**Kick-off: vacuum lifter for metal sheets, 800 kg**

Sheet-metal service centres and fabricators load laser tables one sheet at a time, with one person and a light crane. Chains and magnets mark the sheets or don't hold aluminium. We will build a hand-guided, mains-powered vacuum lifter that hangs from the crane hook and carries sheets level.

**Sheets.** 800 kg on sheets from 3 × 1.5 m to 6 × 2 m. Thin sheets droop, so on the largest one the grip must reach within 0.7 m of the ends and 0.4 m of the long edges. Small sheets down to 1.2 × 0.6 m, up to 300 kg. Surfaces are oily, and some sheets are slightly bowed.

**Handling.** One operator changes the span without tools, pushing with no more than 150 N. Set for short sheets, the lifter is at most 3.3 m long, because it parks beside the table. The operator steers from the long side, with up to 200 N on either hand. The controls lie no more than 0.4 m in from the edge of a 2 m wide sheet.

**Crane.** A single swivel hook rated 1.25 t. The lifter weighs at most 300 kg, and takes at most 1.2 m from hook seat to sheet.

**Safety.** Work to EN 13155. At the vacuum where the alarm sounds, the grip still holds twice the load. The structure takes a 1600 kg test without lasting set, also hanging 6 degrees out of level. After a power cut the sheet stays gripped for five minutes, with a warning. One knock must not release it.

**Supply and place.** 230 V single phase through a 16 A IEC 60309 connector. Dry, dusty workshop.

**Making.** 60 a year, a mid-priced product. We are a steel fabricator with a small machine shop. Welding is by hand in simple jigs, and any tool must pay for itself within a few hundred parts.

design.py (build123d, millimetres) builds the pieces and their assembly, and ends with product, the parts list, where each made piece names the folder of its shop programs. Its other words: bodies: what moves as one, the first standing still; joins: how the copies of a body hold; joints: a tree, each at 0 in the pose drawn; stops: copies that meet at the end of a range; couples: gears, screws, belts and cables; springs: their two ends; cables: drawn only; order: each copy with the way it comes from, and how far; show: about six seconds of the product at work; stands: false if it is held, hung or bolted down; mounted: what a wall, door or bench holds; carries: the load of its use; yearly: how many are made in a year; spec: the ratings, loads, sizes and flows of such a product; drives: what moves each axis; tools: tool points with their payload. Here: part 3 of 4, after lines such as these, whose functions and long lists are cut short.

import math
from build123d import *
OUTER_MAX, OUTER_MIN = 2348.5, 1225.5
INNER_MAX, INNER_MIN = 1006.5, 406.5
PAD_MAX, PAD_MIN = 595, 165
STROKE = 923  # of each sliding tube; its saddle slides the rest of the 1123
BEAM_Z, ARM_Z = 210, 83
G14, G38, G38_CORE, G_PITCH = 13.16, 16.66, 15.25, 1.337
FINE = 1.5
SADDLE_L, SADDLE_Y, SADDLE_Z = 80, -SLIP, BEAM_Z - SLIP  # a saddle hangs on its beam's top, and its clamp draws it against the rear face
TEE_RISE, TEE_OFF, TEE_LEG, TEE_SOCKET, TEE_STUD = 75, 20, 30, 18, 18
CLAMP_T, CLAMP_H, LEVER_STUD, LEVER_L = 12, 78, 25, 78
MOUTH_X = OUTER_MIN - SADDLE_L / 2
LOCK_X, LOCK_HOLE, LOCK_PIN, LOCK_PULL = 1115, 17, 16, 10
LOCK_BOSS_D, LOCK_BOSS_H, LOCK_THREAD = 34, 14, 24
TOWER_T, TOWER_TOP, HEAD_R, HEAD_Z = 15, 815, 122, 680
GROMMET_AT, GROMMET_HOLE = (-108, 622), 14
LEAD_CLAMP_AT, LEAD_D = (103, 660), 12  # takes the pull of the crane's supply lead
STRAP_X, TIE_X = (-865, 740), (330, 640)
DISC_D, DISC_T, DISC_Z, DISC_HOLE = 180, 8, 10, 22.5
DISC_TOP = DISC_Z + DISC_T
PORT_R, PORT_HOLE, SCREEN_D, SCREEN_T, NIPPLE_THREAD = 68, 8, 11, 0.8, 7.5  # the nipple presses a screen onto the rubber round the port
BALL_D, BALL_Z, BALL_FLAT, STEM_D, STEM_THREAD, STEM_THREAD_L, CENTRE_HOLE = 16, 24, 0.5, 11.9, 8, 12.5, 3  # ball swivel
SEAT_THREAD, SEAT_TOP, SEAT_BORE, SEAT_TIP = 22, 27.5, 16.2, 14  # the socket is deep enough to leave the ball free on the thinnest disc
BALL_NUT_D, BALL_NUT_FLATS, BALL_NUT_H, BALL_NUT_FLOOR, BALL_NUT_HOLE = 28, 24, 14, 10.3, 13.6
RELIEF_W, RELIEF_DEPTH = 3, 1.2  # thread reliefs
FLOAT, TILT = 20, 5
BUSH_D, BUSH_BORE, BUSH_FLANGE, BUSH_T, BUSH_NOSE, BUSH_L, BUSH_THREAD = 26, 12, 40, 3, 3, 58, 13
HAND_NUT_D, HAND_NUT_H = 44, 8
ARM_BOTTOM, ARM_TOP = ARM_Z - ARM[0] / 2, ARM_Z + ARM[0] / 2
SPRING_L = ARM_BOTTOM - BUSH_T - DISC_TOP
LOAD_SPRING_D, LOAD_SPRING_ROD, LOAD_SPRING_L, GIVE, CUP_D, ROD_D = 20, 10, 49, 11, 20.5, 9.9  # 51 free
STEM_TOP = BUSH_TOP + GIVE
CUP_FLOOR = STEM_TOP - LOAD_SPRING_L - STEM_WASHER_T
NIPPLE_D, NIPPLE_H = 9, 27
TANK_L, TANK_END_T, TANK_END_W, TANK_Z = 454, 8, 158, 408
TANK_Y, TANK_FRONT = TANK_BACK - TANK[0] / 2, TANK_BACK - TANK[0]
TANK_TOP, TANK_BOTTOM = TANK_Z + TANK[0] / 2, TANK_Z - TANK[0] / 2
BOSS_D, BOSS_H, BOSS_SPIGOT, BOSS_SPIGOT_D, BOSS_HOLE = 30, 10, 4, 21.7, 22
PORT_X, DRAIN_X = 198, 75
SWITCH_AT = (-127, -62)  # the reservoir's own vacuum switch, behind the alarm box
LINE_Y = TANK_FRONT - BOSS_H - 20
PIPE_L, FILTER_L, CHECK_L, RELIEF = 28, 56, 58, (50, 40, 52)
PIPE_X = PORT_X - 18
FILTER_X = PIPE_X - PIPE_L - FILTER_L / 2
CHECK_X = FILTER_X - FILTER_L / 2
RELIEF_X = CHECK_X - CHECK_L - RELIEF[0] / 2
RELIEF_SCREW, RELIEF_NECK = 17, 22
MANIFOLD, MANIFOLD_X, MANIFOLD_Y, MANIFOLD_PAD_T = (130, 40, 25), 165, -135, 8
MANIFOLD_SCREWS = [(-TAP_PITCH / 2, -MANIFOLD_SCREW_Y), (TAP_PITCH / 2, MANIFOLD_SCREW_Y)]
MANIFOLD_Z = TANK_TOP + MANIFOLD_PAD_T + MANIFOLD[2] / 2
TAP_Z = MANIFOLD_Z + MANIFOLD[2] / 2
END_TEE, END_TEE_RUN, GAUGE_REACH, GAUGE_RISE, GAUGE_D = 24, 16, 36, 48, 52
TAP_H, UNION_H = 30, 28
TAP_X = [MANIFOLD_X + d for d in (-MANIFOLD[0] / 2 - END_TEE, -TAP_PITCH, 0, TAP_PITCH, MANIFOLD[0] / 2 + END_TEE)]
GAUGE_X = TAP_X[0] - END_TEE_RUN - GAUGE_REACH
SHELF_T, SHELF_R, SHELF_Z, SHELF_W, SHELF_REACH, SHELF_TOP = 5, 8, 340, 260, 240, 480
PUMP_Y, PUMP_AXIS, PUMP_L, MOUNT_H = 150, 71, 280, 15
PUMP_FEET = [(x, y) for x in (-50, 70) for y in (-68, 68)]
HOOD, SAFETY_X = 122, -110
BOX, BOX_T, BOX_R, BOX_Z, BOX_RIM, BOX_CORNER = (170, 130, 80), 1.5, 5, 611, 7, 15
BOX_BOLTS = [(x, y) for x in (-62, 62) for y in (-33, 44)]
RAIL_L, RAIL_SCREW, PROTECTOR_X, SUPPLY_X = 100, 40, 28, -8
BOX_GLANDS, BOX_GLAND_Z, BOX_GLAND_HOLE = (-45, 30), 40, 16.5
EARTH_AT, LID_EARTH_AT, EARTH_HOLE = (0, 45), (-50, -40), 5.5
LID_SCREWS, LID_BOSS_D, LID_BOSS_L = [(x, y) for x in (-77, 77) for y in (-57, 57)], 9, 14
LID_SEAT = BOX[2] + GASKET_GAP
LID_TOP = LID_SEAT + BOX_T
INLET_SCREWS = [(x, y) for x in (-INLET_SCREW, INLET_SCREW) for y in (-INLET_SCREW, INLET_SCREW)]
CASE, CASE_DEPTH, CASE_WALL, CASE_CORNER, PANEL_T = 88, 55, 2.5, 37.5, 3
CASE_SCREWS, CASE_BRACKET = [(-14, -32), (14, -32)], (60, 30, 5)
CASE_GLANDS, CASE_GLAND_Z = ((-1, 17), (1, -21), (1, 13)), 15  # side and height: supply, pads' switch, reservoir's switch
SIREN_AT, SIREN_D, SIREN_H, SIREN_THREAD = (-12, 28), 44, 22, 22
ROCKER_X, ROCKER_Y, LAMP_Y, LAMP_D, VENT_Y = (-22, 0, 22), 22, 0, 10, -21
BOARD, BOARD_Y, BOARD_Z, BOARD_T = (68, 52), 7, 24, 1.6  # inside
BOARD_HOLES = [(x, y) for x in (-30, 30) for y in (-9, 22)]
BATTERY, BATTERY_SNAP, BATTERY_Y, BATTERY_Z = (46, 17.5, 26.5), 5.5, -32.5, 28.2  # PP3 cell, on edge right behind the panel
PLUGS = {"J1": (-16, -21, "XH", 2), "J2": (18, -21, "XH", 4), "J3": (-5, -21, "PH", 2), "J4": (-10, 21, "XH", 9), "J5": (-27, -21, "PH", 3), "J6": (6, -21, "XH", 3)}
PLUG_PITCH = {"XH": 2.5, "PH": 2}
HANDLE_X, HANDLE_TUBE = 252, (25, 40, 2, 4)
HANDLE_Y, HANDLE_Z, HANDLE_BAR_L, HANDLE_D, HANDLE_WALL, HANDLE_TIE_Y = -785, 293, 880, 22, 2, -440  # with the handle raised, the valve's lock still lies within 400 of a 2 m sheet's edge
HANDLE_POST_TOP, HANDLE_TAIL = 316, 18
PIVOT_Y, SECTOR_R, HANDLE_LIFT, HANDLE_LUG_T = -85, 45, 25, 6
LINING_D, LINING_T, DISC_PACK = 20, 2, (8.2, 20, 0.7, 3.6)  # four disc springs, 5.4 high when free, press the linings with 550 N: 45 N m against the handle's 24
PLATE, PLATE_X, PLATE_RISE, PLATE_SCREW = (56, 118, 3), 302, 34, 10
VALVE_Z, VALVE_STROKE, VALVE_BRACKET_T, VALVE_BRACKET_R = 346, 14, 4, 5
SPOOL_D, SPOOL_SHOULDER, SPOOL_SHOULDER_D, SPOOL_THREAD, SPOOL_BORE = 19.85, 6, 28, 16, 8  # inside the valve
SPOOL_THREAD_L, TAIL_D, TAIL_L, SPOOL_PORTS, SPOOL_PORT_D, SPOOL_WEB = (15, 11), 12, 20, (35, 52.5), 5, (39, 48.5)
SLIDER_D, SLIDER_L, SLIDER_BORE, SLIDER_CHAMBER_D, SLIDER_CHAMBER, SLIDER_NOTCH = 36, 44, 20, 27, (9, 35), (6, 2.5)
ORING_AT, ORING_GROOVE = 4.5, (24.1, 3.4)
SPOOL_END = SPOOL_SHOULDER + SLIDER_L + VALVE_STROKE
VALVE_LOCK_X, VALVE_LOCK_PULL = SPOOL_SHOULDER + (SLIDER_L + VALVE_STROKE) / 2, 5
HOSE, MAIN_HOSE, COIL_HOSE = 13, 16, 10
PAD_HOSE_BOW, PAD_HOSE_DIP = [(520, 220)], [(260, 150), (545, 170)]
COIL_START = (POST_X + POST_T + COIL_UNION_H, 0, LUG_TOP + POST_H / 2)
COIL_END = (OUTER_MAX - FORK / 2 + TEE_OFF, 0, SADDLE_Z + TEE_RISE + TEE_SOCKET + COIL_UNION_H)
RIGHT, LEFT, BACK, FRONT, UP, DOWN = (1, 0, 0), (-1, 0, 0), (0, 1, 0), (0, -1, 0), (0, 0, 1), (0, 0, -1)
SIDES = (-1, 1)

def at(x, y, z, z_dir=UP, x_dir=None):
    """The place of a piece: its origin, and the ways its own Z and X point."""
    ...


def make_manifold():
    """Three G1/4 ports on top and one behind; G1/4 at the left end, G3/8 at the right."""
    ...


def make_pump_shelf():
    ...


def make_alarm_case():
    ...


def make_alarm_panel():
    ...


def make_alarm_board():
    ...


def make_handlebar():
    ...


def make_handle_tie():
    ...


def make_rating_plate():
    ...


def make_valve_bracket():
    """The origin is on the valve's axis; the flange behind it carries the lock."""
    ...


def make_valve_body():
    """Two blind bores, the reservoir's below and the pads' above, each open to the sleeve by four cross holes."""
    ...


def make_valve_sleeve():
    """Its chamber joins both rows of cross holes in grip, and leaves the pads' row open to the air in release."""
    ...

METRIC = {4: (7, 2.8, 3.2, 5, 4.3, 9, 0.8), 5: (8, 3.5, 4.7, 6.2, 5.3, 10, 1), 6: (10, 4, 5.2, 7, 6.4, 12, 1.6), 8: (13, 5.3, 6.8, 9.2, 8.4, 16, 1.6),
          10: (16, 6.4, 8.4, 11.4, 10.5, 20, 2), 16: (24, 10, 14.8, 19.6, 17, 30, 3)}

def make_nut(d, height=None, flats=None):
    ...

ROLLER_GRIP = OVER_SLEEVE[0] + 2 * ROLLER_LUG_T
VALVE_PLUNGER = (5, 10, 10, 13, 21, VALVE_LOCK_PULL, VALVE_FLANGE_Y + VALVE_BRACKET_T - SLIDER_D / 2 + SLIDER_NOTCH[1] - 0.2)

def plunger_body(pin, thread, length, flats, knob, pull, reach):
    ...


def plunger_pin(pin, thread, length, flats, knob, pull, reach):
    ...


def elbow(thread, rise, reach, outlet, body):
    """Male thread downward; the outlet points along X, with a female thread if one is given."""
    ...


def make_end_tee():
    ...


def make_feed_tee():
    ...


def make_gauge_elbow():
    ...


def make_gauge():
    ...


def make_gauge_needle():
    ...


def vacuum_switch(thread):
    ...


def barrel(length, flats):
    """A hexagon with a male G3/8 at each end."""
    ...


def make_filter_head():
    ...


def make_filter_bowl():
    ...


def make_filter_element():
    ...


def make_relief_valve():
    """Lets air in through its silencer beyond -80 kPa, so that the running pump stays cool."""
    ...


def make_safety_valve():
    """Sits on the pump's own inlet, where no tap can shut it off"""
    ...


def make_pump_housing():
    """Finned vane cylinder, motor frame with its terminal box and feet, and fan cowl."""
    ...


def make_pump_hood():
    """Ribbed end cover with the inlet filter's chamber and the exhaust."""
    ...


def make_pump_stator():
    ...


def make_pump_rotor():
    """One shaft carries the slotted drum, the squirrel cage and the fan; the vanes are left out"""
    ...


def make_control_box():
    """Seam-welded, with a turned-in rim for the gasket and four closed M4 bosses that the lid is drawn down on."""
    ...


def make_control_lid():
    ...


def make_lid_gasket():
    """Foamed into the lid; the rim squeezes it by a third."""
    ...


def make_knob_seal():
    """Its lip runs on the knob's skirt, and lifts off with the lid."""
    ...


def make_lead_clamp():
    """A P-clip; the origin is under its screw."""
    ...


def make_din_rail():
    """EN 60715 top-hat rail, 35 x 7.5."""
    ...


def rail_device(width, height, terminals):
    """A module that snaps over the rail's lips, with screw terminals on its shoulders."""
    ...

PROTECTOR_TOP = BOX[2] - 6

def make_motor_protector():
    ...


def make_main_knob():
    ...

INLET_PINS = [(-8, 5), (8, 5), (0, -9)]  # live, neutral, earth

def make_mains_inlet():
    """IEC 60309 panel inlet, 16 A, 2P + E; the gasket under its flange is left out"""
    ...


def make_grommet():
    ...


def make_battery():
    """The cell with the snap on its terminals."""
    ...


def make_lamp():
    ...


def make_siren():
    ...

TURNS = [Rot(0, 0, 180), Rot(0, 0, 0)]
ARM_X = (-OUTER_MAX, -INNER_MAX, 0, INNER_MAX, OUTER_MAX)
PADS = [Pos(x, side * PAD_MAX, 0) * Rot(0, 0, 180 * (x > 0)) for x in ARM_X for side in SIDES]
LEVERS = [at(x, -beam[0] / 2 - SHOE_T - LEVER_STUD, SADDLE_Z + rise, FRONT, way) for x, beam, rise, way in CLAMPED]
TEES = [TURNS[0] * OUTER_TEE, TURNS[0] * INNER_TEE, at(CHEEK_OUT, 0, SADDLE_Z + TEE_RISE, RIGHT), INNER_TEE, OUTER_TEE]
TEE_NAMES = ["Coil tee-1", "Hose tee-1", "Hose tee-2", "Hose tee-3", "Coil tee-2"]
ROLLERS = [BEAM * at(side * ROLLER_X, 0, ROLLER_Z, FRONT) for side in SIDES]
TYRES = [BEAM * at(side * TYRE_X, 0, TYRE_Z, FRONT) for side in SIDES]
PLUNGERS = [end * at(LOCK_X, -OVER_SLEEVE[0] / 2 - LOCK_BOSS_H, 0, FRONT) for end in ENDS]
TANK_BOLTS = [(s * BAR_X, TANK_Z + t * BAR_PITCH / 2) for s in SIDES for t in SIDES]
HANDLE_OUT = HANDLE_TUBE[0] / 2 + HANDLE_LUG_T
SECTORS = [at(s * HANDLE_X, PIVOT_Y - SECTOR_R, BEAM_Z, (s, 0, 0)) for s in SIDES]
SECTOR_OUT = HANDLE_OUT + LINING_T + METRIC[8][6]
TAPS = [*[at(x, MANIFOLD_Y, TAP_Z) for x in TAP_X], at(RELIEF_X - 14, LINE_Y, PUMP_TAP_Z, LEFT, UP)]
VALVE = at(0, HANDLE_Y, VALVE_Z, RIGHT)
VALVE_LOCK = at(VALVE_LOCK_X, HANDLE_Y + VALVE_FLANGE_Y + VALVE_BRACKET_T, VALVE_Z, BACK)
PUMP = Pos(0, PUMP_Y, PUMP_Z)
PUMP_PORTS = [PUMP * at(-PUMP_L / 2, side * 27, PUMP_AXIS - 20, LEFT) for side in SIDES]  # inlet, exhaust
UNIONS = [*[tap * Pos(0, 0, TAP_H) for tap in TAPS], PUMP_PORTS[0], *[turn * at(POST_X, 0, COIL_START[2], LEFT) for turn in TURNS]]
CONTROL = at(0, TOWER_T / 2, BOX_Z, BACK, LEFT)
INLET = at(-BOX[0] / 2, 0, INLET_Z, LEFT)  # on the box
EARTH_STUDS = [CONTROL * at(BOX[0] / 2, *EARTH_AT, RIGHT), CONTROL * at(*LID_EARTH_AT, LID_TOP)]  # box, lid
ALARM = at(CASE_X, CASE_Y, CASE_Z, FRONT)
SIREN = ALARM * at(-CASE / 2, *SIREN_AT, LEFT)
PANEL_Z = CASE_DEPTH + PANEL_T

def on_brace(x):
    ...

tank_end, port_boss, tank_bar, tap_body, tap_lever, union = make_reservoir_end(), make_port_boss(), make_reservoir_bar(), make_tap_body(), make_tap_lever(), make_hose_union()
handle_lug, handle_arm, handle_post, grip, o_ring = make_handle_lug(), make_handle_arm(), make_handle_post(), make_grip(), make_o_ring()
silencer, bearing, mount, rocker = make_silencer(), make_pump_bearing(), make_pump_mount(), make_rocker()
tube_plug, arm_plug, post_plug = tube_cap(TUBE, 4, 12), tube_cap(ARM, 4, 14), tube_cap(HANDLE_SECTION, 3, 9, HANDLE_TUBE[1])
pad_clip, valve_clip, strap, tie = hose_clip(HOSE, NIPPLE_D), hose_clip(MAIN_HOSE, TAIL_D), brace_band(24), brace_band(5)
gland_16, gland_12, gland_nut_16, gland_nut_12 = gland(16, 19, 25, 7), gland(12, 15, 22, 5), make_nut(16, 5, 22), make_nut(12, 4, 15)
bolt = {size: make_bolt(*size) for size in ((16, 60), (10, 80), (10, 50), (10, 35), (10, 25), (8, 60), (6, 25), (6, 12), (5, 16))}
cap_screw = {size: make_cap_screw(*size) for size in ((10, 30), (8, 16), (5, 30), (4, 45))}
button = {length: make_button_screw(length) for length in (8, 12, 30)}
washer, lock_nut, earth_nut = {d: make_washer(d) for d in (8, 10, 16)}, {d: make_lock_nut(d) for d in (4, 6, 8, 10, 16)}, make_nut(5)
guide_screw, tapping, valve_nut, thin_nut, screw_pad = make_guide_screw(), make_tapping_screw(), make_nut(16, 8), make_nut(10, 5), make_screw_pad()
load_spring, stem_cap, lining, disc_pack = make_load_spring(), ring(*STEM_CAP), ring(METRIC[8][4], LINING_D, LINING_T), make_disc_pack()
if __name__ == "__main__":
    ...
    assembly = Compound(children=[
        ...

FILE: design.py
        at(PORT_X, TANK_FRONT - BOSS_H, TANK_Z, FRONT, LEFT) * elbow(G38, 20, PORT_X - PIPE_X, G38, 24),  # Port elbow-1
        at(PIPE_X, LINE_Y, TANK_Z, LEFT) * barrel(PIPE_L, 19),  # Long nipple-1
        at(FILTER_X, LINE_Y, TANK_Z) * make_filter_head(),  # Filter head-1
        at(FILTER_X, LINE_Y, TANK_Z) * make_filter_element(),  # Filter element-1
        at(FILTER_X, LINE_Y, TANK_Z) * make_filter_bowl(),  # Filter bowl-1
        at(CHECK_X, LINE_Y, TANK_Z, LEFT) * barrel(CHECK_L, 22),  # Non-return valve-1
        at(RELIEF_X, LINE_Y, TANK_Z) * make_relief_valve(),  # Relief valve-1
        *[at(RELIEF_X + s * RELIEF_SCREW, LINE_Y - RELIEF[1] / 2, TANK_Z + s * RELIEF_SCREW, FRONT) * cap_screw[4, 45] for s in SIDES],  # Relief screw
        at(RELIEF_X, LINE_Y, TANK_Z - RELIEF[2] / 2 - RELIEF_NECK, DOWN) * silencer,  # Silencer-1
        PUMP_PORTS[1] * silencer,  # Silencer-2
        at(RELIEF_X, LINE_Y, TANK_Z + RELIEF[2] / 2, UP, LEFT) * elbow(G14, 22, 14, G14, 18),  # Tap elbow-1
        at(MANIFOLD_X, MANIFOLD_Y, MANIFOLD_Z) * make_manifold(),  # Manifold-1
        *[at(MANIFOLD_X + x, MANIFOLD_Y + y, TAP_Z) * cap_screw[5, 30] for x, y in MANIFOLD_SCREWS],  # Manifold screw
        at(TAP_X[0] + END_TEE, MANIFOLD_Y, MANIFOLD_Z, LEFT, UP) * make_end_tee(),  # End tee-1
        at(TAP_X[4] - END_TEE, MANIFOLD_Y, MANIFOLD_Z, RIGHT, UP) * make_feed_tee(),  # Feed tee-1
        at(GAUGE_X + GAUGE_REACH, MANIFOLD_Y, MANIFOLD_Z, LEFT, UP) * make_gauge_elbow(),  # Gauge elbow-1
        at(GAUGE_X, MANIFOLD_Y, TAP_Z) * make_gauge(),  # Gauge-1
        at(GAUGE_X, MANIFOLD_Y, TAP_Z) * make_gauge_needle(),  # Gauge needle-1
        at(MANIFOLD_X, MANIFOLD_Y + MANIFOLD[1] / 2, MANIFOLD_Z, BACK) * vacuum_switch(G14),  # Vacuum switch-1
        *[place * tap_body for place in TAPS],  # Tap
        *[place * tap_lever for place in TAPS],  # Tap lever
        *[place * union for place in UNIONS],  # Hose union

        Pos(0, TOWER_T / 2, 0) * make_pump_shelf(),  # Pump shelf-1
        *[at(x, TOWER_T / 2 + SHELF_T, z, BACK) * washer[10] for x, z in TANK_BOLTS],  # Shelf washer
        *[at(x, TOWER_T / 2 + SHELF_T + 2, z, BACK) * bolt[10, 35] for x, z in TANK_BOLTS],  # Shelf bolt
        *[PUMP * Pos(x, y, -MOUNT_H) * mount for x, y in PUMP_FEET],  # Pump mount
        *[PUMP * at(x, y, z, way) * lock_nut[6] for z, way in ((-MOUNT_H - SHELF_T, DOWN), (8, UP)) for x, y in PUMP_FEET],  # Mount nut
        PUMP * make_pump_housing(),  # Pump housing-1
        PUMP * make_pump_hood(),  # Pump hood-1
        PUMP * make_pump_stator(),  # Pump stator-1
        PUMP * make_pump_rotor(),  # Pump rotor-1
        *[PUMP * Pos(x, 0, 0) * bearing for x in (-9, 86)],  # Pump bearing
        PUMP * at(SAFETY_X, -HOOD / 2, PUMP_AXIS - 20, FRONT) * make_safety_valve(),  # Safety valve-1

        CONTROL * make_control_box(),  # Control box-1
        *[CONTROL * at(x, y, -TOWER_T, DOWN) * bolt[6, 25] for x, y in BOX_BOLTS],  # Box bolt
        *[CONTROL * at(x, y, BOX_T) * lock_nut[6] for x, y in BOX_BOLTS],  # Box nut
        CONTROL * at(0, 0, BOX_T) * make_din_rail(),  # DIN rail-1

        *[CONTROL * at(s * RAIL_SCREW, 0, BOX_T + 1) * button[12] for s in SIDES],  # Rail screw
        CONTROL * at(PROTECTOR_X, 0, BOX_T) * make_motor_protector(),  # Motor protector-1
        CONTROL * at(PROTECTOR_X, 0, BOX_T) * make_main_knob(),  # Main switch knob-1
        CONTROL * at(SUPPLY_X, 0, BOX_T) * rail_device(17.5, 58, (-4, 4)),  # Power supply-1
        *[place * bolt[5, 16] for place in EARTH_STUDS],  # Earth stud
        *[place * at(0, 0, -BOX_T - d, DOWN) * earth_nut for place in EARTH_STUDS for d in (0, METRIC[5][2])],  # Earth nut
        *[CONTROL * at(x, -BOX[1] / 2, BOX_GLAND_Z, FRONT) * gland_16 for x in BOX_GLANDS],  # Box gland
        *[CONTROL * at(x, BOX_T - BOX[1] / 2, BOX_GLAND_Z, BACK) * gland_nut_16 for x in BOX_GLANDS],  # Box gland nut
        CONTROL * make_control_lid(),  # Control lid-1
        CONTROL * make_lid_gasket(),  # Lid gasket-1
        CONTROL * Pos(PROTECTOR_X, 0, 0) * make_knob_seal(),  # Knob seal-1
        *[CONTROL * at(x, y, LID_TOP) * button[12] for x, y in LID_SCREWS],  # Lid screw
        CONTROL * INLET * make_mains_inlet(),  # Mains inlet-1
        *[CONTROL * INLET * at(x, y, 5) * button[12] for x, y in INLET_SCREWS],  # Inlet screw
        *[CONTROL * INLET * at(x, y, -BOX_T, DOWN) * lock_nut[4] for x, y in INLET_SCREWS],  # Inlet nut
        at(LEAD_CLAMP_AT[0], TOWER_T / 2, LEAD_CLAMP_AT[1], BACK) * make_lead_clamp(),  # Lead clamp-1
        at(LEAD_CLAMP_AT[0], TOWER_T / 2 + 2, LEAD_CLAMP_AT[1], BACK) * bolt[6, 12],  # Lead clamp screw-1
        at(GROMMET_AT[0], TOWER_T / 2, GROMMET_AT[1], FRONT) * make_grommet(),  # Grommet-1

        ALARM * make_alarm_case(),  # Alarm case-1
        *[ALARM * at(x, y, CASE_WALL) * button[8] for x, y in CASE_SCREWS],  # Case screw
        *[ALARM * at(s * CASE / 2, y, CASE_GLAND_Z, (s, 0, 0)) * gland_12 for s, y in CASE_GLANDS],  # Case gland
        *[ALARM * at(s * (CASE / 2 - CASE_WALL), y, CASE_GLAND_Z, (-s, 0, 0)) * gland_nut_12 for s, y in CASE_GLANDS],  # Case gland nut
        SIREN * make_siren(),  # Siren-1
        SIREN * at(0, 0, -CASE_WALL, DOWN) * make_nut(SIREN_THREAD, 4, 27),  # Siren nut-1
        ALARM * at(0, BATTERY_Y, BATTERY_Z) * make_battery(),  # Battery-1
        ALARM * at(0, BOARD_Y, BOARD_Z) * make_alarm_board(),  # Alarm board-1
        *[ALARM * at(x, BOARD_Y + y, BOARD_Z + BOARD_T) * tapping for x, y in BOARD_HOLES],  # Board screw
        ALARM * at(0, 0, CASE_DEPTH) * make_alarm_panel(),  # Alarm panel-1
        *[ALARM * at(s * CASE_CORNER, t * CASE_CORNER, PANEL_Z) * tapping for s in SIDES for t in SIDES],  # Panel screw
        *[ALARM * at(x, ROCKER_Y, PANEL_Z, UP, BACK) * rocker for x in ROCKER_X],  # Rocker switch
        ALARM * at(0, LAMP_Y, PANEL_Z) * make_lamp(),  # Warning lamp-1

        *[at(s * HANDLE_X, PIVOT_Y, BEAM_Z, UP, FRONT) * handle_arm for s in SIDES],  # Handle arm
        *[at(s * HANDLE_X, HANDLE_Y, BEAM_Z, BACK, UP) * handle_post for s in SIDES],  # Handle post
        *[at(s * HANDLE_X, HANDLE_Y, HANDLE_POST_TOP) * post_plug for s in SIDES],  # Post cap
        at(0, HANDLE_TIE_Y, BEAM_Z) * make_handle_tie(),  # Handle tie-1
        at(0, HANDLE_Y, HANDLE_Z) * make_handlebar(),  # Handlebar-1
        *[at(s * HANDLE_BAR_L / 2, HANDLE_Y, HANDLE_Z, (s, 0, 0)) * grip for s in SIDES],  # Grip
        at(PLATE_X, HANDLE_Y - HANDLE_D / 2, HANDLE_Z, FRONT) * make_rating_plate(),  # Rating plate-1
        *[at(PLATE_X + s * PLATE_SCREW, HANDLE_Y - HANDLE_D / 2 - PLATE[2], HANDLE_Z, FRONT) * button[30] for s in SIDES],  # Plate screw
        *[at(PLATE_X + s * PLATE_SCREW, HANDLE_Y + HANDLE_D / 2, HANDLE_Z, BACK) * lock_nut[4] for s in SIDES],  # Plate nut
        *[at(s * (HANDLE_X - HANDLE_OUT), PIVOT_Y, BEAM_Z, (-s, 0, 0)) * bolt[10, 50] for s in SIDES],  # Pivot bolt
        *[at(s * (HANDLE_X + HANDLE_OUT), PIVOT_Y, BEAM_Z, (s, 0, 0)) * lock_nut[10] for s in SIDES],  # Pivot nut
        *[place * at(0, 0, -SECTOR_OUT, DOWN) * bolt[8, 60] for place in SECTORS],  # Sector bolt
        *[place * at(0, 0, s * HANDLE_OUT, (0, 0, s)) * lining for place in SECTORS for s in SIDES],  # Friction washer
        *[place * at(0, 0, s * (HANDLE_OUT + LINING_T), (0, 0, s)) * washer[8] for place in SECTORS for s in SIDES],  # Sector washer
        *[place * Pos(0, 0, SECTOR_OUT) * disc_pack for place in SECTORS],  # Disc spring
        *[place * Pos(0, 0, SECTOR_OUT + DISC_PACK[3]) * lock_nut[8] for place in SECTORS],  # Sector nut
        VALVE * make_valve_bracket(),  # Valve bracket-1
        VALVE * make_valve_body(),  # Valve body-1
        *[VALVE * at(0, 0, z, way) * valve_nut for z, way in ((-VALVE_BRACKET_T, DOWN), (SPOOL_END, UP))],  # Valve nut
        *[VALVE * at(0, 0, z) * valve_clip for z in (-SPOOL_THREAD_L[0] - TAIL_L / 2, SPOOL_END + SPOOL_THREAD_L[1] + TAIL_L / 2)],  # Valve hose clip
        VALVE * at(0, 0, SPOOL_SHOULDER) * make_valve_sleeve(),  # Valve sleeve-1
        *[VALVE * at(0, 0, SPOOL_SHOULDER + z) * o_ring for z in (ORING_AT, SLIDER_L - ORING_AT)],  # Valve O-ring
        VALVE_LOCK * plunger_body(*VALVE_PLUNGER),  # Valve lock-1
        VALVE_LOCK * plunger_pin(*VALVE_PLUNGER),  # Valve lock pin-1
        VALVE_LOCK * at(0, 0, -VALVE_BRACKET_T, DOWN) * thin_nut,  # Valve lock nut-1
    ])


# ---------------------------------------------------------------- the product


def copies(piece, *numbers):
    return [f"{piece}-{n}" for n in numbers]


def upto(piece, count):
    return copies(piece, *range(1, count + 1))


def spot(place, x=0, y=0, z=0):
    """A point of a placed piece."""
    return [round(v, 3) for v in (place * Pos(x, y, z)).position]


def heading(place, way=UP):
    """A direction of a placed piece."""
    return [round(a - b, 4) for a, b in zip((place * Pos(*way)).position, place.position)]


def thread(male, d, pitch, start, end):
    return {"male": male, "d": d, "pitch": pitch, "from": start if isinstance(start, tuple) else (0, 0, start), "to": end if isinstance(end, tuple) else (0, 0, end)}


def pipe_male(d, length):
    return thread(True, d, G_PITCH, 0, -length)


def pipe_female(d, start, end):
    return thread(False, d, G_PITCH, start, end)


def made(name, material, finish, **more):
    return name, {"folder": name.lower().replace(" ", "_"), "material": material, "finish": finish, **more}


def bought(name, sold_as, material=None, finish=None, grams=None, *threads, **more):
    return name, {"bought": sold_as, **({"material": material, "finish": finish, "grams": grams} if material else {}), **({"threads": threads} if threads else {}), **more}


S355, S235, ZINC, YELLOW, NICKEL, BLACK = "structural steel S355", "mild steel S235", "zinc steel", "#e8b10a paint", "nickel", "black plastic"
PUMP_UNIT = "oil-free vane vacuum pump 6 m3/h with motor 230 V 250 W"
TAP_UNIT, FILTER_UNIT, GAUGE_UNIT = "mini plug valve G1/4", "vacuum bowl filter G3/8", "vacuum gauge 50 mm G1/4, 0 to -100 kPa"
PROTECTOR_UNIT = "motor protection circuit breaker and main switch 230 V 2.5 A"
ROLLER_UNIT, LID_UNIT = "polyurethane guide roller 50 x 50, 92 Shore A, ball bearings, bore 12", "screw lid with foamed gasket for enclosure IP66 170 x 130"
PLUNGER_UNIT, LOCK_UNIT = "sprung index plunger 16 mm M24x1.5 with rest position", "sprung index plunger 5 mm M10x1"

pieces = dict([
    *[made(name, S355, ZINC) for name in ("Sleeve", "Tower foot", "Tower plate", "Eye cheek", "Saddle stop", "Handle lug", "Brace", "Collar", "Brace lug", "Hose post", "Mouth plate",
                                          "Sliding tube", "Centre saddle", "Inner saddle", "Outer saddle", "Inner cheek", "Outer cheek", "Clamp plate", "Clamp shoe", "Crossarm", "Valve bracket",
                                          "Roller lug", "Tail guide")],
    *[made(name, S235, ZINC) for name in ("Lock boss", "Screw pad", "Pad disc", "Handle arm", "Handle post", "Handle tie", "Handlebar")],
    *[made(name, S235, YELLOW) for name in ("Reservoir", "Reservoir end", "Port boss", "Reservoir bar", "Manifold pad", "Relief pad", "Alarm bracket", "Pump shelf")],
    made("Mouth guide", "acetal (POM)", BLACK), made("Mouth roller", "steel C45", ZINC),
    made("Pad rubber", "rubber NBR", "black rubber"),
    made("Ball seat", "brass C360", NICKEL, threads=[thread(True, SEAT_THREAD, FINE, SEAT_TOP, DISC_Z + 2 * RELIEF_W)]),
    made("Ball nut", "free-cutting steel 11SMnPb30", ZINC, threads=[thread(False, SEAT_THREAD, FINE, 0, BALL_NUT_FLOOR - RELIEF_W)]),
    made("Pad stem", "steel C45", ZINC),
    made("Guide bush", "brass C360", NICKEL, threads=[thread(True, BUSH_D, FINE, BUSH_L, BUSH_L - BUSH_THREAD)]),
    made("Hand nut", "free-cutting steel 11SMnPb30", ZINC, threads=[thread(False, BUSH_D, FINE, 0, HAND_NUT_H)]),
    made("Pad spring", "spring steel", ZINC),
    made("Manifold", "aluminium 6061-T6", "aluminium"),
    made("Alarm case", "PA12", "light grey plastic"), made("Alarm panel", "aluminium 5052-H32", "light grey paint"), made("Alarm board", "FR4", "green"),
    made("Rating plate", "aluminium 5052-H32", "#d5e4e8 paint"),  # printed with its limits, which aren't drawn: 800 kg only with all five arm taps open, 300 kg with the outer two shut
    made("Valve body", "brass C360", NICKEL, threads=[thread(True, SPOOL_THREAD, FINE, -SPOOL_THREAD_L[0], -RELIEF_W), thread(True, SPOOL_THREAD, FINE, SPOOL_END + SPOOL_THREAD_L[1], SPOOL_END + RELIEF_W)]),
    made("Valve sleeve", "aluminium 6061-T6", "#b5121b paint"),

    *[bought(name, size) for name, size in {
        "Brace bolt": "ISO4017 M16x60", "Brace washer": "ISO7089 M16", "Brace nut": "ISO7040 M16", "Collar screw": "ISO4017 M10x25", "Collar nut": "ISO4035 M10", "Guide screw": "ISO10642 M5x10",
        "Stop screw": "ISO4762 M10x30", "Stop nut": "ISO4035 M10", "Tip screw": "ISO4762 M8x16", "Tip nut": "ISO7040 M8", "Tee nut": "ISO7040 M8", "Arm bolt": "ISO4017 M10x80", "Arm nut": "ISO7040 M10",
        "Stem washer": "ISO7089 M10", "Stem nut": "ISO7040 M8", "Relief screw": "ISO4762 M4x45", "Manifold screw": "ISO4762 M5x30", "Shelf washer": "ISO7089 M10", "Shelf bolt": "ISO4017 M10x35",
        "Mount nut": "ISO7040 M6", "Box bolt": "ISO4017 M6x25", "Box nut": "ISO7040 M6", "Rail screw": "ISO7380 M4x12", "Earth stud": "ISO4017 M5x16", "Earth nut": "ISO4032 M5",
        "Lid screw": "ISO7380 M4x12", "Inlet screw": "ISO7380 M4x12", "Inlet nut": "ISO10511 M4", "Case screw": "ISO7380 M4x8", "Board screw": "TAPPING 2.9x9.5",
        "Panel screw": "TAPPING 2.9x9.5", "Plate screw": "ISO7380 M4x30", "Plate nut": "ISO10511 M4", "Pivot bolt": "ISO4017 M10x50", "Pivot nut": "ISO7040 M10", "Sector bolt": "ISO4017 M8x60",
        "Sector nut": "ISO7040 M8", "Valve nut": "ISO4035 M16x1.5", "Valve lock nut": "ISO4035 M10x1", "Valve O-ring": "ORING 20x2.5",
        "Sector washer": "ISO7089 M8", "Roller washer": "ISO7089 M10", "Roller nut": "ISO7040 M10", "Tail axle": "ISO2338 12x70", "Lead clamp screw": "ISO4017 M6x12"}.items()],
    bought("Roller axle", "hardened and ground shoulder screw ISO 7379 12 x 120, 12.9", "steel", "blackened steel", 130, thread(True, 10, 1.5, -ROLLER_GRIP - 16, -ROLLER_GRIP)),
    bought("Roller bush", "wrapped PTFE-lined plain bush 12 x 14 x 15", "phosphor bronze", "bronze", 5),
    bought("Tail roller", ROLLER_UNIT, "steel", "steel", 260), bought("Tail tyre", ROLLER_UNIT, "TPU", "#a8642a plastic", 62),
    bought("Load spring", "die spring ISO 10243 20 x 51, heavy, 94 N/mm", "spring steel", "#b5121b paint", 45),
    bought("Stem cap", "large washer ISO 7093 M8, 300 HV", "steel", ZINC, 6),
    bought("Friction washer", "friction washer 8.4 x 20 x 2, moulded lining", "bakelite", "dark grey plastic", 1),
    bought("Disc spring", "pack of four disc springs DIN 2093 20 x 8.2 x 0.7", "spring steel", "blackened steel", 6),
    bought("Sling", "polyester round sling 1 t, doubled", "fabric", "#4a2358 fabric", 280),
    bought("Crane hook", "swivel crane hook with latch 1.25 t", "steel", "grey steel", 700),  # the crane's own, which the lifter hangs on
    bought("Hose strap", "hook-and-loop strap 24 mm", "fabric", "black fabric", 4),
    bought("Cable tie", "cable tie 4.8 x 200", "PA6", "white plastic", 1, flexible=True),
    bought("Lock plunger", PLUNGER_UNIT, "steel", ZINC, 90, thread(True, LOCK_THREAD, FINE, 0, 1 - LOCK_BOSS_H)),
    bought("Lock pin", PLUNGER_UNIT, "steel", BLACK, 110),
    bought("Valve lock", LOCK_UNIT, "steel", ZINC, 12, thread(True, 10, 1, 0, -VALVE_PLUNGER[2])),
    bought("Valve lock pin", LOCK_UNIT, "steel", BLACK, 10),
    bought("Tube cap", "square tube plug 80 x 80", "HDPE", BLACK, 34), bought("Arm cap", "square tube plug 50 x 50", "HDPE", BLACK, 14),
    bought("Post cap", "rectangular tube plug 40 x 25", "HDPE", BLACK, 5),
    bought("Clamp lever", "clamping screw M12x25 with adjustable lever", "steel", "black paint", 170, thread(True, 12, 1.75, 0, -LEVER_STUD)),
    bought("Grip", "handlebar grip 22 x 110", "rubber", "black rubber", 35),
    bought("Coil hose", "self-retracting PU spiral hose 10 x 6.5", "TPU", "#2f5fb3 plastic", 110),
    bought("Coil union", "straight union G1/4 with cap nut for hose 10 x 6.5", "brass", NICKEL, 30, pipe_male(G14, 8)),
    bought("Hose tee", "hose tee 13 x 8 with mounting stud M8", "brass", NICKEL, 110, thread(True, 8, 1.25, 0, -TEE_STUD)),
    bought("Coil tee", "hose tee 13 x 8 with female branch G1/4 and mounting stud M8", "brass", NICKEL, 105, thread(True, 8, 1.25, 0, -TEE_STUD),
           pipe_female(G14, (0, TEE_SOCKET, TEE_OFF), (0, TEE_SOCKET - 9, TEE_OFF))),
    bought("Pad nipple", "hose tail G1/4 x 9", "brass", NICKEL, 21, pipe_male(G14, NIPPLE_THREAD)),
    bought("Inlet screen", "rimmed inlet screen 11 mm, mesh 0.25", "stainless steel 304", "stainless steel", 0.5),
    bought("Pad hose clip", "worm-drive hose clip 10-16", "stainless steel 304", "stainless steel", 9),
    bought("Valve hose clip", "worm-drive hose clip 12-20", "stainless steel 304", "stainless steel", 10),
    bought("Drain plug", "blanking plug G3/8", "brass", "dark grey steel", 40, pipe_male(G38, 10)),
    bought("Hose elbow", "swivel hose elbow G3/8 x 16", "brass", NICKEL, 130, pipe_male(G38, 9)),
    bought("Port elbow", "swivel elbow G3/8 male-female", "brass", NICKEL, 110, pipe_male(G38, 9), pipe_female(G38, (18, 0, 20), (8, 0, 20))),
    bought("Non-return valve", "in-line non-return valve G3/8", "brass", NICKEL, 150, pipe_male(G38, 9), thread(True, G38, G_PITCH, CHECK_L, CHECK_L + 9)),
    bought("Long nipple", "long hexagon nipple G3/8", "brass", NICKEL, 75, pipe_male(G38, 9), thread(True, G38, G_PITCH, PIPE_L, PIPE_L + 9)),
    bought("Filter head", FILTER_UNIT, "aluminium", "aluminium", 80, *[pipe_female(G38, (s * FILTER_L / 2, 0, 0), (s * (FILTER_L / 2 - 10), 0, 0)) for s in SIDES]),
    bought("Filter bowl", FILTER_UNIT, "PC", "clear", 17), bought("Filter element", FILTER_UNIT, "HDPE", "grey plastic", 6),
    bought("Relief valve", "vacuum relief valve G3/8, -80 kPa", "aluminium", "light grey paint", 260, pipe_female(G38, (RELIEF[0] / 2, 0, 0), (RELIEF[0] / 2 - 10, 0, 0)),
           pipe_female(G14, RELIEF[2] / 2, RELIEF[2] / 2 - 10), pipe_female(G14, -RELIEF[2] / 2 - RELIEF_NECK, 9 - RELIEF[2] / 2 - RELIEF_NECK)),
    bought("Safety valve", "vacuum safety valve G1/4, -83 kPa", "brass", "brass", 60, pipe_male(G14, 8)),
    bought("Silencer", "porous silencer G1/4", "HDPE", "#2a62c4 plastic", 8, pipe_male(G14, 8)),
    bought("Tap elbow", "swivel elbow G1/4 male-female", "brass", NICKEL, 60, pipe_male(G14, 9), pipe_female(G14, (14, 0, 22), (4, 0, 22))),
    bought("End tee", "run tee G1/4", "brass", NICKEL, 60, pipe_male(G14, 8), pipe_female(G14, END_TEE + END_TEE_RUN, END_TEE + END_TEE_RUN - 8.5), pipe_female(G14, (12.5, 0, END_TEE), (4, 0, END_TEE))),
    bought("Feed tee", "branch tee G3/8 to G1/4 and hose 16", "brass", NICKEL, 140, pipe_male(G38, 9), pipe_female(G14, (12.5, 0, END_TEE), (4, 0, END_TEE))),
    bought("Gauge elbow", "long elbow G1/4 male-female", "brass", "brass", 70, pipe_male(G14, 8), pipe_female(G14, (12.5, 0, GAUGE_REACH), (3.5, 0, GAUGE_REACH))),
    bought("Gauge", GAUGE_UNIT, "steel", "white paint", 110, pipe_male(G14, 8)), bought("Gauge needle", GAUGE_UNIT, "aluminium", "black paint", 0.2),
    bought("Vacuum switch", "adjustable two-stage vacuum switch G1/4, contacts close beyond -10 and -75 kPa, the second opens at -70 kPa, 24 V 1 A", "brass", BLACK, 100, pipe_male(G14, 8)),
    bought("Reservoir switch", "vacuum switch G3/8, closes beyond -70 kPa, 24 V 1 A", "brass", BLACK, 95, pipe_male(G38, 8)),
    bought("Tap", TAP_UNIT, "brass", "dark grey steel", 60, pipe_male(G14, 8), pipe_female(G14, TAP_H, TAP_H - 9)), bought("Tap lever", TAP_UNIT, "brass", "#c0281e plastic", 18),
    bought("Hose union", "straight hose union G1/4 x 13", "acetal (POM)", BLACK, 12, pipe_male(G14, 8)),
    bought("Pump mount", "rubber buffer 20 x 15 with studs M6", "rubber", "black rubber", 18, thread(True, 6, 1, 0, -15), thread(True, 6, 1, MOUNT_H, MOUNT_H + 18)),
    bought("Pump housing", PUMP_UNIT, "aluminium", "grey paint", 6200), bought("Pump stator", PUMP_UNIT, "steel", "copper", 2200), bought("Pump rotor", PUMP_UNIT, "steel", "steel", 2200),
    bought("Pump bearing", PUMP_UNIT, "steel", "steel", 45),
    bought("Pump hood", PUMP_UNIT, "aluminium", "light grey paint", 900, *[pipe_female(G14, (-PUMP_L / 2, s * 27, PUMP_AXIS - 20), (12 - PUMP_L / 2, s * 27, PUMP_AXIS - 20)) for s in SIDES],
           pipe_female(G14, (SAFETY_X, -HOOD / 2, PUMP_AXIS - 20), (SAFETY_X, 12 - HOOD / 2, PUMP_AXIS - 20))),
    bought("Control box", "sheet-steel enclosure IP66 170 x 130 x 80", "steel", "light grey paint", 850,
           *[thread(False, 4, 0.7, (x, y, LID_SEAT), (x, y, LID_SEAT - LID_BOSS_L + 2)) for x, y in LID_SCREWS]),
    bought("Control lid", LID_UNIT, "steel", "light grey paint", 330), bought("Lid gasket", LID_UNIT, "foam", "black rubber", 4),
    bought("Knob seal", "rubber sealing grommet 40 x 33", "rubber", "black rubber", 4),
    bought("Lead clamp", "rubber-lined P-clip 12 mm", "steel", ZINC, 9),
    bought("DIN rail", "top-hat rail EN 60715 35 x 7.5 x 100", "steel", ZINC, 36),
    bought("Motor protector", PROTECTOR_UNIT, "PA6-GF30 V0", "dark grey plastic", 250), bought("Main switch knob", PROTECTOR_UNIT, "PA6-GF30 V0", "#c0281e plastic", 18),
    bought("Power supply", "rail power supply 230 V to 12 V 15 W, fused", "PC V0", "grey plastic", 80),
    bought("Mains inlet", "panel inlet plug IEC 60309 230 V 16 A 2P+E, IP67", "PA6", "#2a62c4 plastic", 110),
    bought("Box gland", "cable gland M16", "PA6", "grey plastic", 8, thread(True, 16, FINE, 0, -8)), bought("Box gland nut", "gland lock nut M16x1.5", "PA6", "grey plastic", 2, thread(False, 16, FINE, 0, 5)),
    bought("Case gland", "cable gland M12", "PA6", BLACK, 5, thread(True, 12, FINE, 0, -8)), bought("Case gland nut", "gland lock nut M12x1.5", "PA6", BLACK, 1, thread(False, 12, FINE, 0, 4)),
    bought("Grommet", "rubber grommet 14 x 8", "rubber", "black rubber", 3),
    bought("Battery", "NiMH battery PP3 8.4 V 200 mAh with snap lead", "steel", "dark grey paint", 42),
    bought("Rocker switch", "snap-in momentary rocker switch 24 V 3 A", "PA6", BLACK, 5),
    bought("Warning lamp", "snap-in high-brightness panel LED lamp, red and green, common anode, 10 mm 20 mA", "PC", "#e01818 plastic", 3),
    bought("Siren", "panel piezo siren M22, 6 to 15 V 60 mA, 105 dB at 1 m", "PC", BLACK, 35, thread(True, SIREN_THREAD, FINE, 0, -7)),
    bought("Siren nut", "lock nut M22x1.5", "PA6", BLACK, 2, thread(False, SIREN_THREAD, FINE, 0, 4)),
])

# Each crossarm: its body, saddle tube, cheeks, and the number of its clamp
ARMS = [("left outer arm", "Outer saddle-1", copies("Outer cheek", 1, 2), 1), ("left inner arm", "Inner saddle-1", copies("Inner cheek", 1, 2), 2),
        ("frame", "Centre saddle-1", copies("Inner cheek", 3, 4), None),
        ("right inner arm", "Inner saddle-2", copies("Inner cheek", 5, 6), 3), ("right outer arm", "Outer saddle-2", copies("Outer cheek", 3, 4), 4)]
HANDS = ((1, "left", -1), (2, "right", 1))
PAD_NUMBERS = range(1, len(PADS) + 1)

bodies, joints, stops, joins, springs, couples = {"frame": ["Sleeve-1"]}, [], [], [], [], []


def joint(name, kind, on, moves, members, place, axis, span=None, ends=(), **more):
    """Enters a moving body, its joint, and the pairs that meet at the two ends of its range."""
    bodies[moves] = members
    joints.append({"name": name, "type": kind, "on": on, "moves": moves, "at": place, "axis": axis, **({"range": span} if span else {}), **more})
    stops.extend({"joint": name, "at": value, "between": pair} for value, pair in zip(span or (), ends) if pair)


def join(how, first, *others):
    joins.extend([first, other, how] for other in others)


for n, hand, side in HANDS:
    lock = [f"Lock pin-{n}", f"Lock plunger-{n}"]
    slot = [f"Sliding tube-{n}", f"Stop screw-{n}"]
    joint(f"{hand} lock", "slide", "frame", f"{hand} lock pin", lock[:1], spot(PLUNGERS[n - 1]), FRONT, [0, LOCK_PULL], (lock, lock), holds_by=lock)
    # the pin holds the tube right in or right out; lengths between are set by the saddle
    guides, bushes = copies("Tail guide", 2 * n - 1, 2 * n), copies("Roller bush", 2 * n - 1, 2 * n)
    joint(f"{hand} telescope", "slide", "frame", f"{hand} tube", [*[f"{piece}-{n}" for piece in ("Sliding tube", "Tail axle", "Tube cap", "Tip screw", "Tip nut")], *guides], [side * MOUTH_X, 0, BEAM_Z],
          [side, 0, 0], [-STROKE, 0], (slot, slot), after={f"{hand} lock": LOCK_PULL}, holds_by=[lock[0], slot[0]])
    joint(f"{hand} mouth roller", "hinge", "frame", f"{hand} roller", [f"Mouth roller-{n}", *bushes], spot(ROLLERS[n - 1]), BACK)
    joint(f"{hand} tail roller", "hinge", f"{hand} tube", f"{hand} tyre", [f"Tail roller-{n}", f"Tail tyre-{n}"], spot(TYRES[n - 1]), BACK)
    couples += [{"follows": f"{hand} {roller} roller", "drive": f"{hand} telescope", "between": pair, "friction": True}
                for roller, pair in (("mouth", [f"Mouth roller-{n}", f"Sliding tube-{n}"]), ("tail", [f"Tail tyre-{n}", "Sleeve-1"]))]
    join("weld", f"Sliding tube-{n}", *guides)  # in a jig that sets their tops from the tube's underside
    join("press", f"Tail axle-{n}", *guides)
    join("press", f"Mouth roller-{n}", *bushes)
    join("press", f"Sliding tube-{n}", f"Tube cap-{n}")
    join("weld", f"Collar-{n}", *copies("Brace lug", 2 * n - 1, 2 * n), *copies("Roller lug", 2 * n - 1, 2 * n), *copies("Screw pad", 3 * n - 2, 3 * n - 1, 3 * n),
         f"Mouth plate-{n}", f"Lock boss-{n}")  # MAG fillets, as on all the steelwork
    for across in ("Hose post", "Mouth plate"):
        join("weld", f"{across}-{n}", *copies("Brace lug", 2 * n - 1, 2 * n))
    join("weld", f"Tower foot-{n}", "Sleeve-1", "Tower plate-1", f"Handle lug-{n + 1}")  # the outer lug is free, so that the bolts can pinch the arm
    join("weld", f"Handle arm-{n}", f"Handle post-{n}", "Handle tie-1")
    join("weld", "Handlebar-1", f"Handle post-{n}")
    join("press", f"Handle post-{n}", f"Post cap-{n}")
    join("press", "Handlebar-1", f"Grip-{n}")
    join("tie", f"Brace-{n}", f"Hose strap-{n}", *copies("Cable tie", 2 * n - 1, 2 * n))
    join("press", f"Coil union-{2 * n - 1}", f"Coil hose-{n}")  # pushed onto the spigot and gripped all round by the cap nut, as at the outer end
    springs.append({"copy": f"Coil hose-{n}", "from": ["frame", spot(TURNS[n - 1], *COIL_START)], "to": [f"{hand} outer arm", spot(TURNS[n - 1], *COIL_END)]})

for k, (x, (body, saddle, cheeks, clamp)) in enumerate(zip(ARM_X, ARMS), 1):
    pair = (2 * k - 1, 2 * k)
    join("weld", saddle, *cheeks, *([] if clamp else ["Sleeve-1"]))
    join("press", f"Crossarm-{k}", *copies("Arm cap", *pair))
    if clamp:
        n, hand, side = HANDS[x > 0]
        outer = abs(x) == OUTER_MAX
        join("weld", f"Clamp plate-{clamp}", *cheeks)
        members = [saddle, *cheeks, f"Clamp plate-{clamp}", f"Clamp shoe-{clamp}", TEE_NAMES[k - 1], f"Tee nut-{k}", f"Crossarm-{k}", *[c for piece in ("Arm cap", "Arm bolt", "Arm nut") for c in copies(piece, *pair)]]
        members += [f"Coil union-{2 * n}"] if outer else []
        ends = (f"Mouth guide-{n}", f"Tip screw-{n}") if outer else (f"Saddle stop-{n}", f"Collar-{n}")
        # an outer saddle has its whole range with the tube out; with the tube in, only 200 of it is left
        joint(f"{body} slide", "slide", f"{hand} tube" if outer else "frame", body, members, [x, 0, BEAM_Z], [side, 0, 0], [OUTER_MIN - OUTER_MAX if outer else INNER_MIN - INNER_MAX, 0],
              [[saddle, end] for end in ends], after={f"{body} clamp": 90}, holds_by=[f"Clamp shoe-{clamp}", f"Sliding tube-{n}" if outer else "Sleeve-1"])
        joint(f"{body} clamp", "screw", body, f"{body} lever", [f"Clamp lever-{clamp}"], spot(LEVERS[clamp - 1]), FRONT, [0, 180], pitch=1.75)
    for p, side in zip(pair, SIDES):
        pad, slot = PADS[p - 1], [f"Guide bush-{p}", f"Crossarm-{k}"]
        joint(f"pad {p} spread", "slide", body, f"holder {p}", [f"{piece}-{p}" for piece in ("Guide bush", "Pad spring")], spot(pad, z=ARM_Z), [0, side, 0],
              [PAD_MIN - PAD_MAX, 0], (slot, slot), after={f"pad {p} clamp": 90}, holds_by=[f"Hand nut-{p}", f"Crossarm-{k}"])
        joint(f"pad {p} clamp", "screw", f"holder {p}", f"hand nut {p}", [f"Hand nut-{p}"], spot(pad, z=ARM_TOP), UP, [0, 180], pitch=FINE)
        # on landing the stem rises with its washer and load spring; in the lift the washer stays on the cup's floor and the stem gives
        joint(f"pad {p} float", "slide", f"holder {p}", f"spring seat {p}", [f"Stem washer-{p}", f"Load spring-{p}"], spot(pad, z=CUP_FLOOR), UP, [0, FLOAT],
              ([f"Stem washer-{p}", f"Guide bush-{p}"], [f"Ball nut-{p}", f"Guide bush-{p}"]))
        joint(f"pad {p} give", "slide", f"spring seat {p}", f"stem {p}", [f"{piece}-{p}" for piece in ("Pad stem", "Stem cap", "Stem nut")], spot(pad, z=CUP_FLOOR), UP, [-GIVE, 0],
              ([f"Stem cap-{p}", f"Guide bush-{p}"], [f"Pad stem-{p}", f"Stem washer-{p}"]))
        springs.append({"copy": f"Load spring-{p}", "from": [f"spring seat {p}", spot(pad, z=STEM_TOP - LOAD_SPRING_L)], "to": [f"stem {p}", spot(pad, z=STEM_TOP)]})
        joint(f"pad {p} swivel", "ball", f"stem {p}", f"pad {p}", [f"{piece}-{p}" for piece in ("Pad disc", "Pad rubber", "Ball seat", "Ball nut", "Inlet screen", "Pad nipple", "Pad hose clip")],
              spot(pad, z=BALL_Z), UP, [-TILT, TILT])
        springs.append({"copy": f"Pad spring-{p}", "from": [f"pad {p}", spot(pad, z=DISC_TOP)], "to": [f"holder {p}", spot(pad, z=DISC_TOP + SPRING_L)]})
        join("overmould", f"Pad rubber-{p}", f"Pad disc-{p}")  # vulcanised onto the primed disc
        join("clamp", f"Pad hose clip-{p}", f"Pad nipple-{p}")  # the hose lies between them

# The handle rests on the low ends of both slots; disc springs press friction washers on the lugs to keep it higher. Only the left side is named
sector = ["Sector bolt-1", "Handle lug-2"]
joint("handle", "hinge", "frame", "handle", [c for piece, count in (("Handle arm", 2), ("Handle post", 2), ("Post cap", 2), ("Handle tie", 1), ("Handlebar", 1), ("Grip", 2), ("Rating plate", 1),
      ("Plate screw", 2), ("Plate nut", 2), ("Sector bolt", 2), ("Sector nut", 2), ("Sector washer", 4), ("Friction washer", 4), ("Disc spring", 2),
      ("Valve bracket", 1), ("Valve body", 1), ("Valve nut", 2), ("Valve hose clip", 2), ("Valve lock", 1), ("Valve lock nut", 1)) for c in upto(piece, count)],
      [0, PIVOT_Y, BEAM_Z], LEFT, [0, HANDLE_LIFT], (sector, sector), holds_by=["Friction washer-1", "Handle lug-2"])
lock = ["Valve lock pin-1", "Valve lock-1"]
joint("valve lock", "slide", "handle", "valve lock pin", lock[:1], spot(VALVE_LOCK), BACK, [0, VALVE_LOCK_PULL], (lock, lock), holds_by=lock)
joint("valve", "slide", "handle", "valve sleeve", ["Valve sleeve-1", *upto("Valve O-ring", 2)], spot(VALVE, z=VALVE_LOCK_X), RIGHT, [0, VALVE_STROKE],  # 0 releases, the far end grips
      (["Valve sleeve-1", "Valve body-1"], ["Valve sleeve-1", "Valve nut-2"]), after={"valve lock": VALVE_LOCK_PULL}, holds_by=["Valve lock pin-1", "Valve sleeve-1"])
for n, place in enumerate(TAPS, 1):
    tap = [f"Tap lever-{n}", f"Tap-{n}"]
    joint(f"tap {n}", "hinge", "frame", f"tap lever {n}", tap[:1], spot(place, z=TAP_H / 2 - 3), BACK, [0, 90], (tap, tap), holds_by=tap)
knob = ["Main switch knob-1", "Motor protector-1"]
joint("main switch", "hinge", "frame", "main switch knob", knob[:1], spot(CONTROL, PROTECTOR_X, 0, PROTECTOR_TOP), FRONT, [0, 90], (knob, knob), holds_by=knob)
joint("pump", "hinge", "frame", "pump rotor", ["Pump rotor-1"], spot(PUMP, z=PUMP_AXIS), RIGHT)

join("weld", "Sleeve-1", *upto("Saddle stop", 2))
join("weld", "Tower plate-1", *upto("Eye cheek", 2))
join("weld", "Reservoir-1", *upto("Reservoir end", 2), *upto("Port boss", 4), *upto("Reservoir bar", 2), "Manifold pad-1", "Relief pad-1", "Alarm bracket-1")
join("weld", "Handlebar-1", "Valve bracket-1")
join("clamp", "Valve body-1", *upto("Valve hose clip", 2))  # the hoses lie between them
join("rests", "Sling-1", "Crane hook-1")  # it hangs in the hook, and the latch keeps it there
join("rests", "Tower plate-1", "Sling-1")  # the sling is threaded through the eye, and bears on plate and both cheeks
join("snap", "DIN rail-1", "Motor protector-1", "Power supply-1")
join("snap", "Alarm panel-1", *upto("Rocker switch", 3), "Warning lamp-1")
join("snap", "Tower plate-1", "Grommet-1")
join("snap", "Control lid-1", "Knob seal-1")


# ---------------------------------------------------------------- hoses and wires


def cable(d, finish, first, start, *between, last, end, tails=(0, 0)):
    """From a (body, point) to another, leaving along start and arriving along end; points without a body are on the frame.
    tails: how far each end runs straight, over a hose tail."""
    points = [p if isinstance(p[0], str) else ("frame", p) for p in (first, *between, last)]
    ways = [start, *[(Vector(b[1]) - Vector(a[1])).normalized() + (Vector(c[1]) - Vector(b[1])).normalized() for a, b, c in zip(points, points[1:], points[2:])], end]
    for k, place, length in ((0, 1, tails[0]), (-1, -1, -tails[1])):
        if length:
            points.insert(place, (points[k][0], [round(v, 3) for v in Vector(points[k][1]) + Vector(ways[k]) * length]))
            ways.insert(place, ways[k])
    return {"d": d, "finish": finish, "through": [[body, list(point), [round(v, 3) for v in Vector(way).normalized()]] for (body, point), way in zip(points, ways)]}


def behind_brace(x, rise):
    return spot(on_brace(x), 0, BEHIND, rise)


def wire(d, finish, place, first, start, *between, last, end):
    """A cable given in the coordinates of a box."""
    return cable(d, finish, spot(place, *first), heading(place, start), *[spot(place, *p) for p in between], last=spot(place, *last), end=heading(place, end))

def board_pin(plug, pin):
    x, y, series, _ = PLUGS[plug]
    return x + PLUG_PITCH[series] * pin, BOARD_Y + y, BOARD_Z + BOARD_T


PALE = "#c3c9dc plastic"
BEHIND = TOWER_T / 2 + HOSE / 2 + 1  # a hose that lies against the tower or a brace
tee_top = [(body, spot(place, 0, TEE_LEG, TEE_OFF)) for (body, *_), place in zip(ARMS, TEES)]
tap_top = [spot(place, z=UNION_H) for place in UNIONS]
to_brace = {(-1, 1): (1, (138, -105, 632), (172, -35, 628), (186, BEHIND + 1, 572), (135, BEHIND + 1, 527), (-130, BEHIND + 1, 527), (-205, BEHIND, 570)),
            (-1, -1): (2, (174, -105, 630), (198, -35, 615), (206, BEHIND + 1, 552), (150, BEHIND + 1, 508), (-135, BEHIND + 1, 508), (-212, BEHIND, 552)),
            (1, 1): (3, (204, -100, 630), (222, -20, 620), (270, BEHIND + 1, 630)), (1, -1): (4, (252, -102, 622), (256, -25, 602), (295, BEHIND + 1, 610))}

# Air: pad screen, arm tee, arm tap, manifold with gauge and vacuum switch, slide valve, reservoir with its switch, filter, non-return valve, relief valve,
# service tap, pump with its own safety valve, silencer.
hoses = [cable(HOSE, PALE, (ARMS[p // 2][0], [tee_top[p // 2][1][0], side * TEE_LEG, SADDLE_Z + TEE_RISE]), (0, side, 0),
               *[(ARMS[p // 2][0], [spot(pad, 0.75 * PORT_R)[0], side * y, z]) for y, z in (PAD_HOSE_DIP if side < 0 and ARM_X[p // 2] == 0 else PAD_HOSE_BOW)],
               last=(f"pad {p + 1}", spot(pad, PORT_R, 0, DISC_TOP + 8)), end=DOWN, tails=(0, NIPPLE_H - 8)) for p, (pad, side) in enumerate(zip(PADS, SIDES * 5))]
hoses.append(cable(HOSE, PALE, tap_top[0], UP, (78, -112, 622), (68, -45, 622), (55, -BEHIND - 1, 545), (53, -BEHIND, 480), (53, -BEHIND, 385), last=tee_top[2], end=DOWN))
for (n, hand, side), strap_x in zip(HANDS, STRAP_X):
    (outer_tap, *outer_way), (inner_tap, *inner_way) = to_brace[side, 1], to_brace[side, -1]
    hoses.append(cable(HOSE, PALE, tap_top[outer_tap], UP, *outer_way, *[behind_brace(side * x, 8) for x in (TIE_X[0] + 15, TIE_X[1], abs(strap_x), 950)], (side * 1035, BEHIND - 1, 375),
                       last=tap_top[6 + n], end=(side, 0, 0)))
    hoses.append(cable(HOSE, PALE, tap_top[inner_tap], UP, *inner_way, behind_brace(side * (TIE_X[0] + 15), -8),  # free from here on, outside the strap, for the arm's whole travel
                       (ARMS[2 + side][0], (side * 720, BEHIND + 24, 448)), (ARMS[2 + side][0], (side * 925, BEHIND + 10, 366)), last=tee_top[2 + side], end=DOWN))
hoses += [
    cable(MAIN_HOSE, PALE, ("handle", spot(VALVE, z=-SPOOL_THREAD_L[0] - 2)), LEFT, ("handle", (-150, -772, 335)), ("handle", (-222, -670, 265)), ("handle", (-222, -540, 250)), ("handle", (-222, -400, 243)),
          last=(-PORT_X, LINE_Y, TANK_Z - 52), end=UP, tails=(TAIL_L, 0)),
    cable(MAIN_HOSE, PALE, ("handle", spot(VALVE, z=SPOOL_END + SPOOL_THREAD_L[1] + 2)), RIGHT, ("handle", (165, -770, 333)), ("handle", (222, -670, 265)), ("handle", (222, -540, 250)), ("handle", (222, -400, 243)),
          (252, -150, 345), last=(TAP_X[4], MANIFOLD_Y, MANIFOLD_Z - 50), end=UP, tails=(TAIL_L, 0)),
    cable(HOSE, PALE, tap_top[5], LEFT, (-150, -202, 461), (-205, -172, 492), (-214, -110, 492), (-228, -20, 495), (-232, 70, 462), last=tap_top[6], end=RIGHT),
]

# Rails: 230 V 2.5 A from the inlet through the motor protector, which is the main switch and the stop, to the pump motor and the supply; stopping never vents the pads.
#        12 V 1.2 A from the supply to the alarm board's J1; 8.4 V 200 mAh from the battery at J3, always connected, fused at 250 mA and trickle-charged at 8 mA.
# Inputs: the pads' vacuum switch at J2, whose first contact arms the alarm while a sheet is gripped and whose second says that the grip is safe;
#         the reservoir's switch at J6; three momentary rockers (alarm test, lamp test, battery test under load) at J4.
# Outputs: siren at J5 and red lamp at J4, on low vacuum or loss of mains while gripping; red alone while the reservoir is low; green only on a safe grip.
# Earth: inlet to the stud on the box, by the longest of its three leads, and from it one lead each to the lid, to a bolt in the frame and to the pump.
# Ring lugs, ferrules and plug housings are left out, and a sheathed cable's cores begin at its gland
TERMINAL = BOX_T + 43
neutral, live, earth = [spot(INLET, x, y, -22) for x, y in INLET_PINS]
stud = (BOX[0] / 2 - 14, EARTH_AT[0], EARTH_AT[1] + 2.5)
gland_mouth = [(x, 8 - BOX[1] / 2, BOX_GLAND_Z) for x in BOX_GLANDS]
case_mouth, case_tip = [[(side * (CASE / 2 + d), y, CASE_GLAND_Z) for side, y in CASE_GLANDS] for d in (-8, 22)]
CORES = ("red plastic", BLACK, "white plastic", "blue plastic")
wires = [
    wire(2.4, "brown plastic", CONTROL, live, RIGHT, (-42, 22, 45), (-22, 46, 58), (24, 46, 62), last=(PROTECTOR_X + 14, 36, TERMINAL), end=DOWN),
    wire(2.4, "blue plastic", CONTROL, neutral, RIGHT, (-36, 6, 42), (-26, 32, 62), (0, 37, 62), last=(PROTECTOR_X - 14, 36, TERMINAL), end=DOWN),
    wire(2.4, "green yellow plastic", CONTROL, earth, RIGHT, (-48, 25, 54), (-20, 54, 48), (42, 54, 48), (62, 25, 48), last=stud, end=(0.6, -1, 0)),
    wire(2.4, "brown plastic", CONTROL, (PROTECTOR_X + 14, -36, TERMINAL), UP, (15, -34, 70), last=(SUPPLY_X - 4, -36, TERMINAL), end=DOWN),
    wire(2.4, "blue plastic", CONTROL, (PROTECTOR_X - 14, -36, TERMINAL), UP, (5, -36, 58), last=(SUPPLY_X + 4, -36, TERMINAL), end=DOWN),
    wire(2.4, "brown plastic", CONTROL, (PROTECTOR_X + 14, -36, TERMINAL), UP, (26, -48, 60), (-20, -50, 56), (-38, -46, 44), last=gland_mouth[0], end=FRONT),
    wire(2.4, "blue plastic", CONTROL, (PROTECTOR_X - 14, -36, TERMINAL), UP, (2, -45, 55), (-22, -42, 52), (-40, -42, 42), last=gland_mouth[0], end=FRONT),
    wire(2.4, "green yellow plastic", CONTROL, stud, FRONT, (62, -42, 32), (10, -52, 22), (-36, -49, 30), last=gland_mouth[0], end=FRONT),
    wire(2.4, "green yellow plastic", CONTROL, stud, FRONT, (70, -38, 28), (42, -56, 14), (-18, -55, 12), (-34, -24, 16), (-36, 4, 20), (-28, -6, 48), (-42, -30, 54),
         last=(*LID_EARTH_AT, LID_TOP - 16), end=UP),  # a service loop lets the lid come 150 off
    wire(2.4, "green yellow plastic", CONTROL, stud, BACK, (67, 32, 38), last=(*BOX_BOLTS[-1], 10), end=DOWN),
    cable(7, "black rubber", spot(CONTROL, *gland_mouth[0]), DOWN, (45, 46, 520), (22, 54, 496), (-22, 76, 498), (-46, 118, 506), last=spot(PUMP, -5, 0, PUMP_AXIS + 82), end=RIGHT),
    *[wire(1.6, colour, CONTROL, (SUPPLY_X + s * 4, 36, TERMINAL), UP, (-20, 30 + 2 * s, 54), (-23 + s, 0, 34), (-20, -48 + s, 32), (18, -49 + s, 35), last=gland_mouth[1], end=FRONT)
      for s, colour in zip(SIDES, CORES)],
    cable(5, "black rubber", spot(CONTROL, *gland_mouth[1]), DOWN, (-30, 46, 520), (-62, 48, 502), (-102, 50, 545), (-108, 42, 602), (GROMMET_AT[0], 12, GROMMET_AT[1]),
          (GROMMET_AT[0], -12, GROMMET_AT[1]), (-140, -45, 606), (-195, -82, 570), (-211, -110, 549), spot(ALARM, *case_tip[0]), last=spot(ALARM, *case_mouth[0]), end=RIGHT),
    cable(5, "black rubber", (MANIFOLD_X, MANIFOLD_Y + MANIFOLD[1] / 2 + 52, MANIFOLD_Z), BACK, (140, -38, 495), (40, -45, 488), (-20, -95, 498), spot(ALARM, *case_tip[1]),
          last=spot(ALARM, *case_mouth[1]), end=LEFT),
    cable(5, "black rubber", (*SWITCH_AT, TANK_TOP + BOSS_H + 52), UP, (-108, -64, 566), (-62, -80, 550), (-43, -106, 542), spot(ALARM, *case_tip[2]), last=spot(ALARM, *case_mouth[2]), end=LEFT),
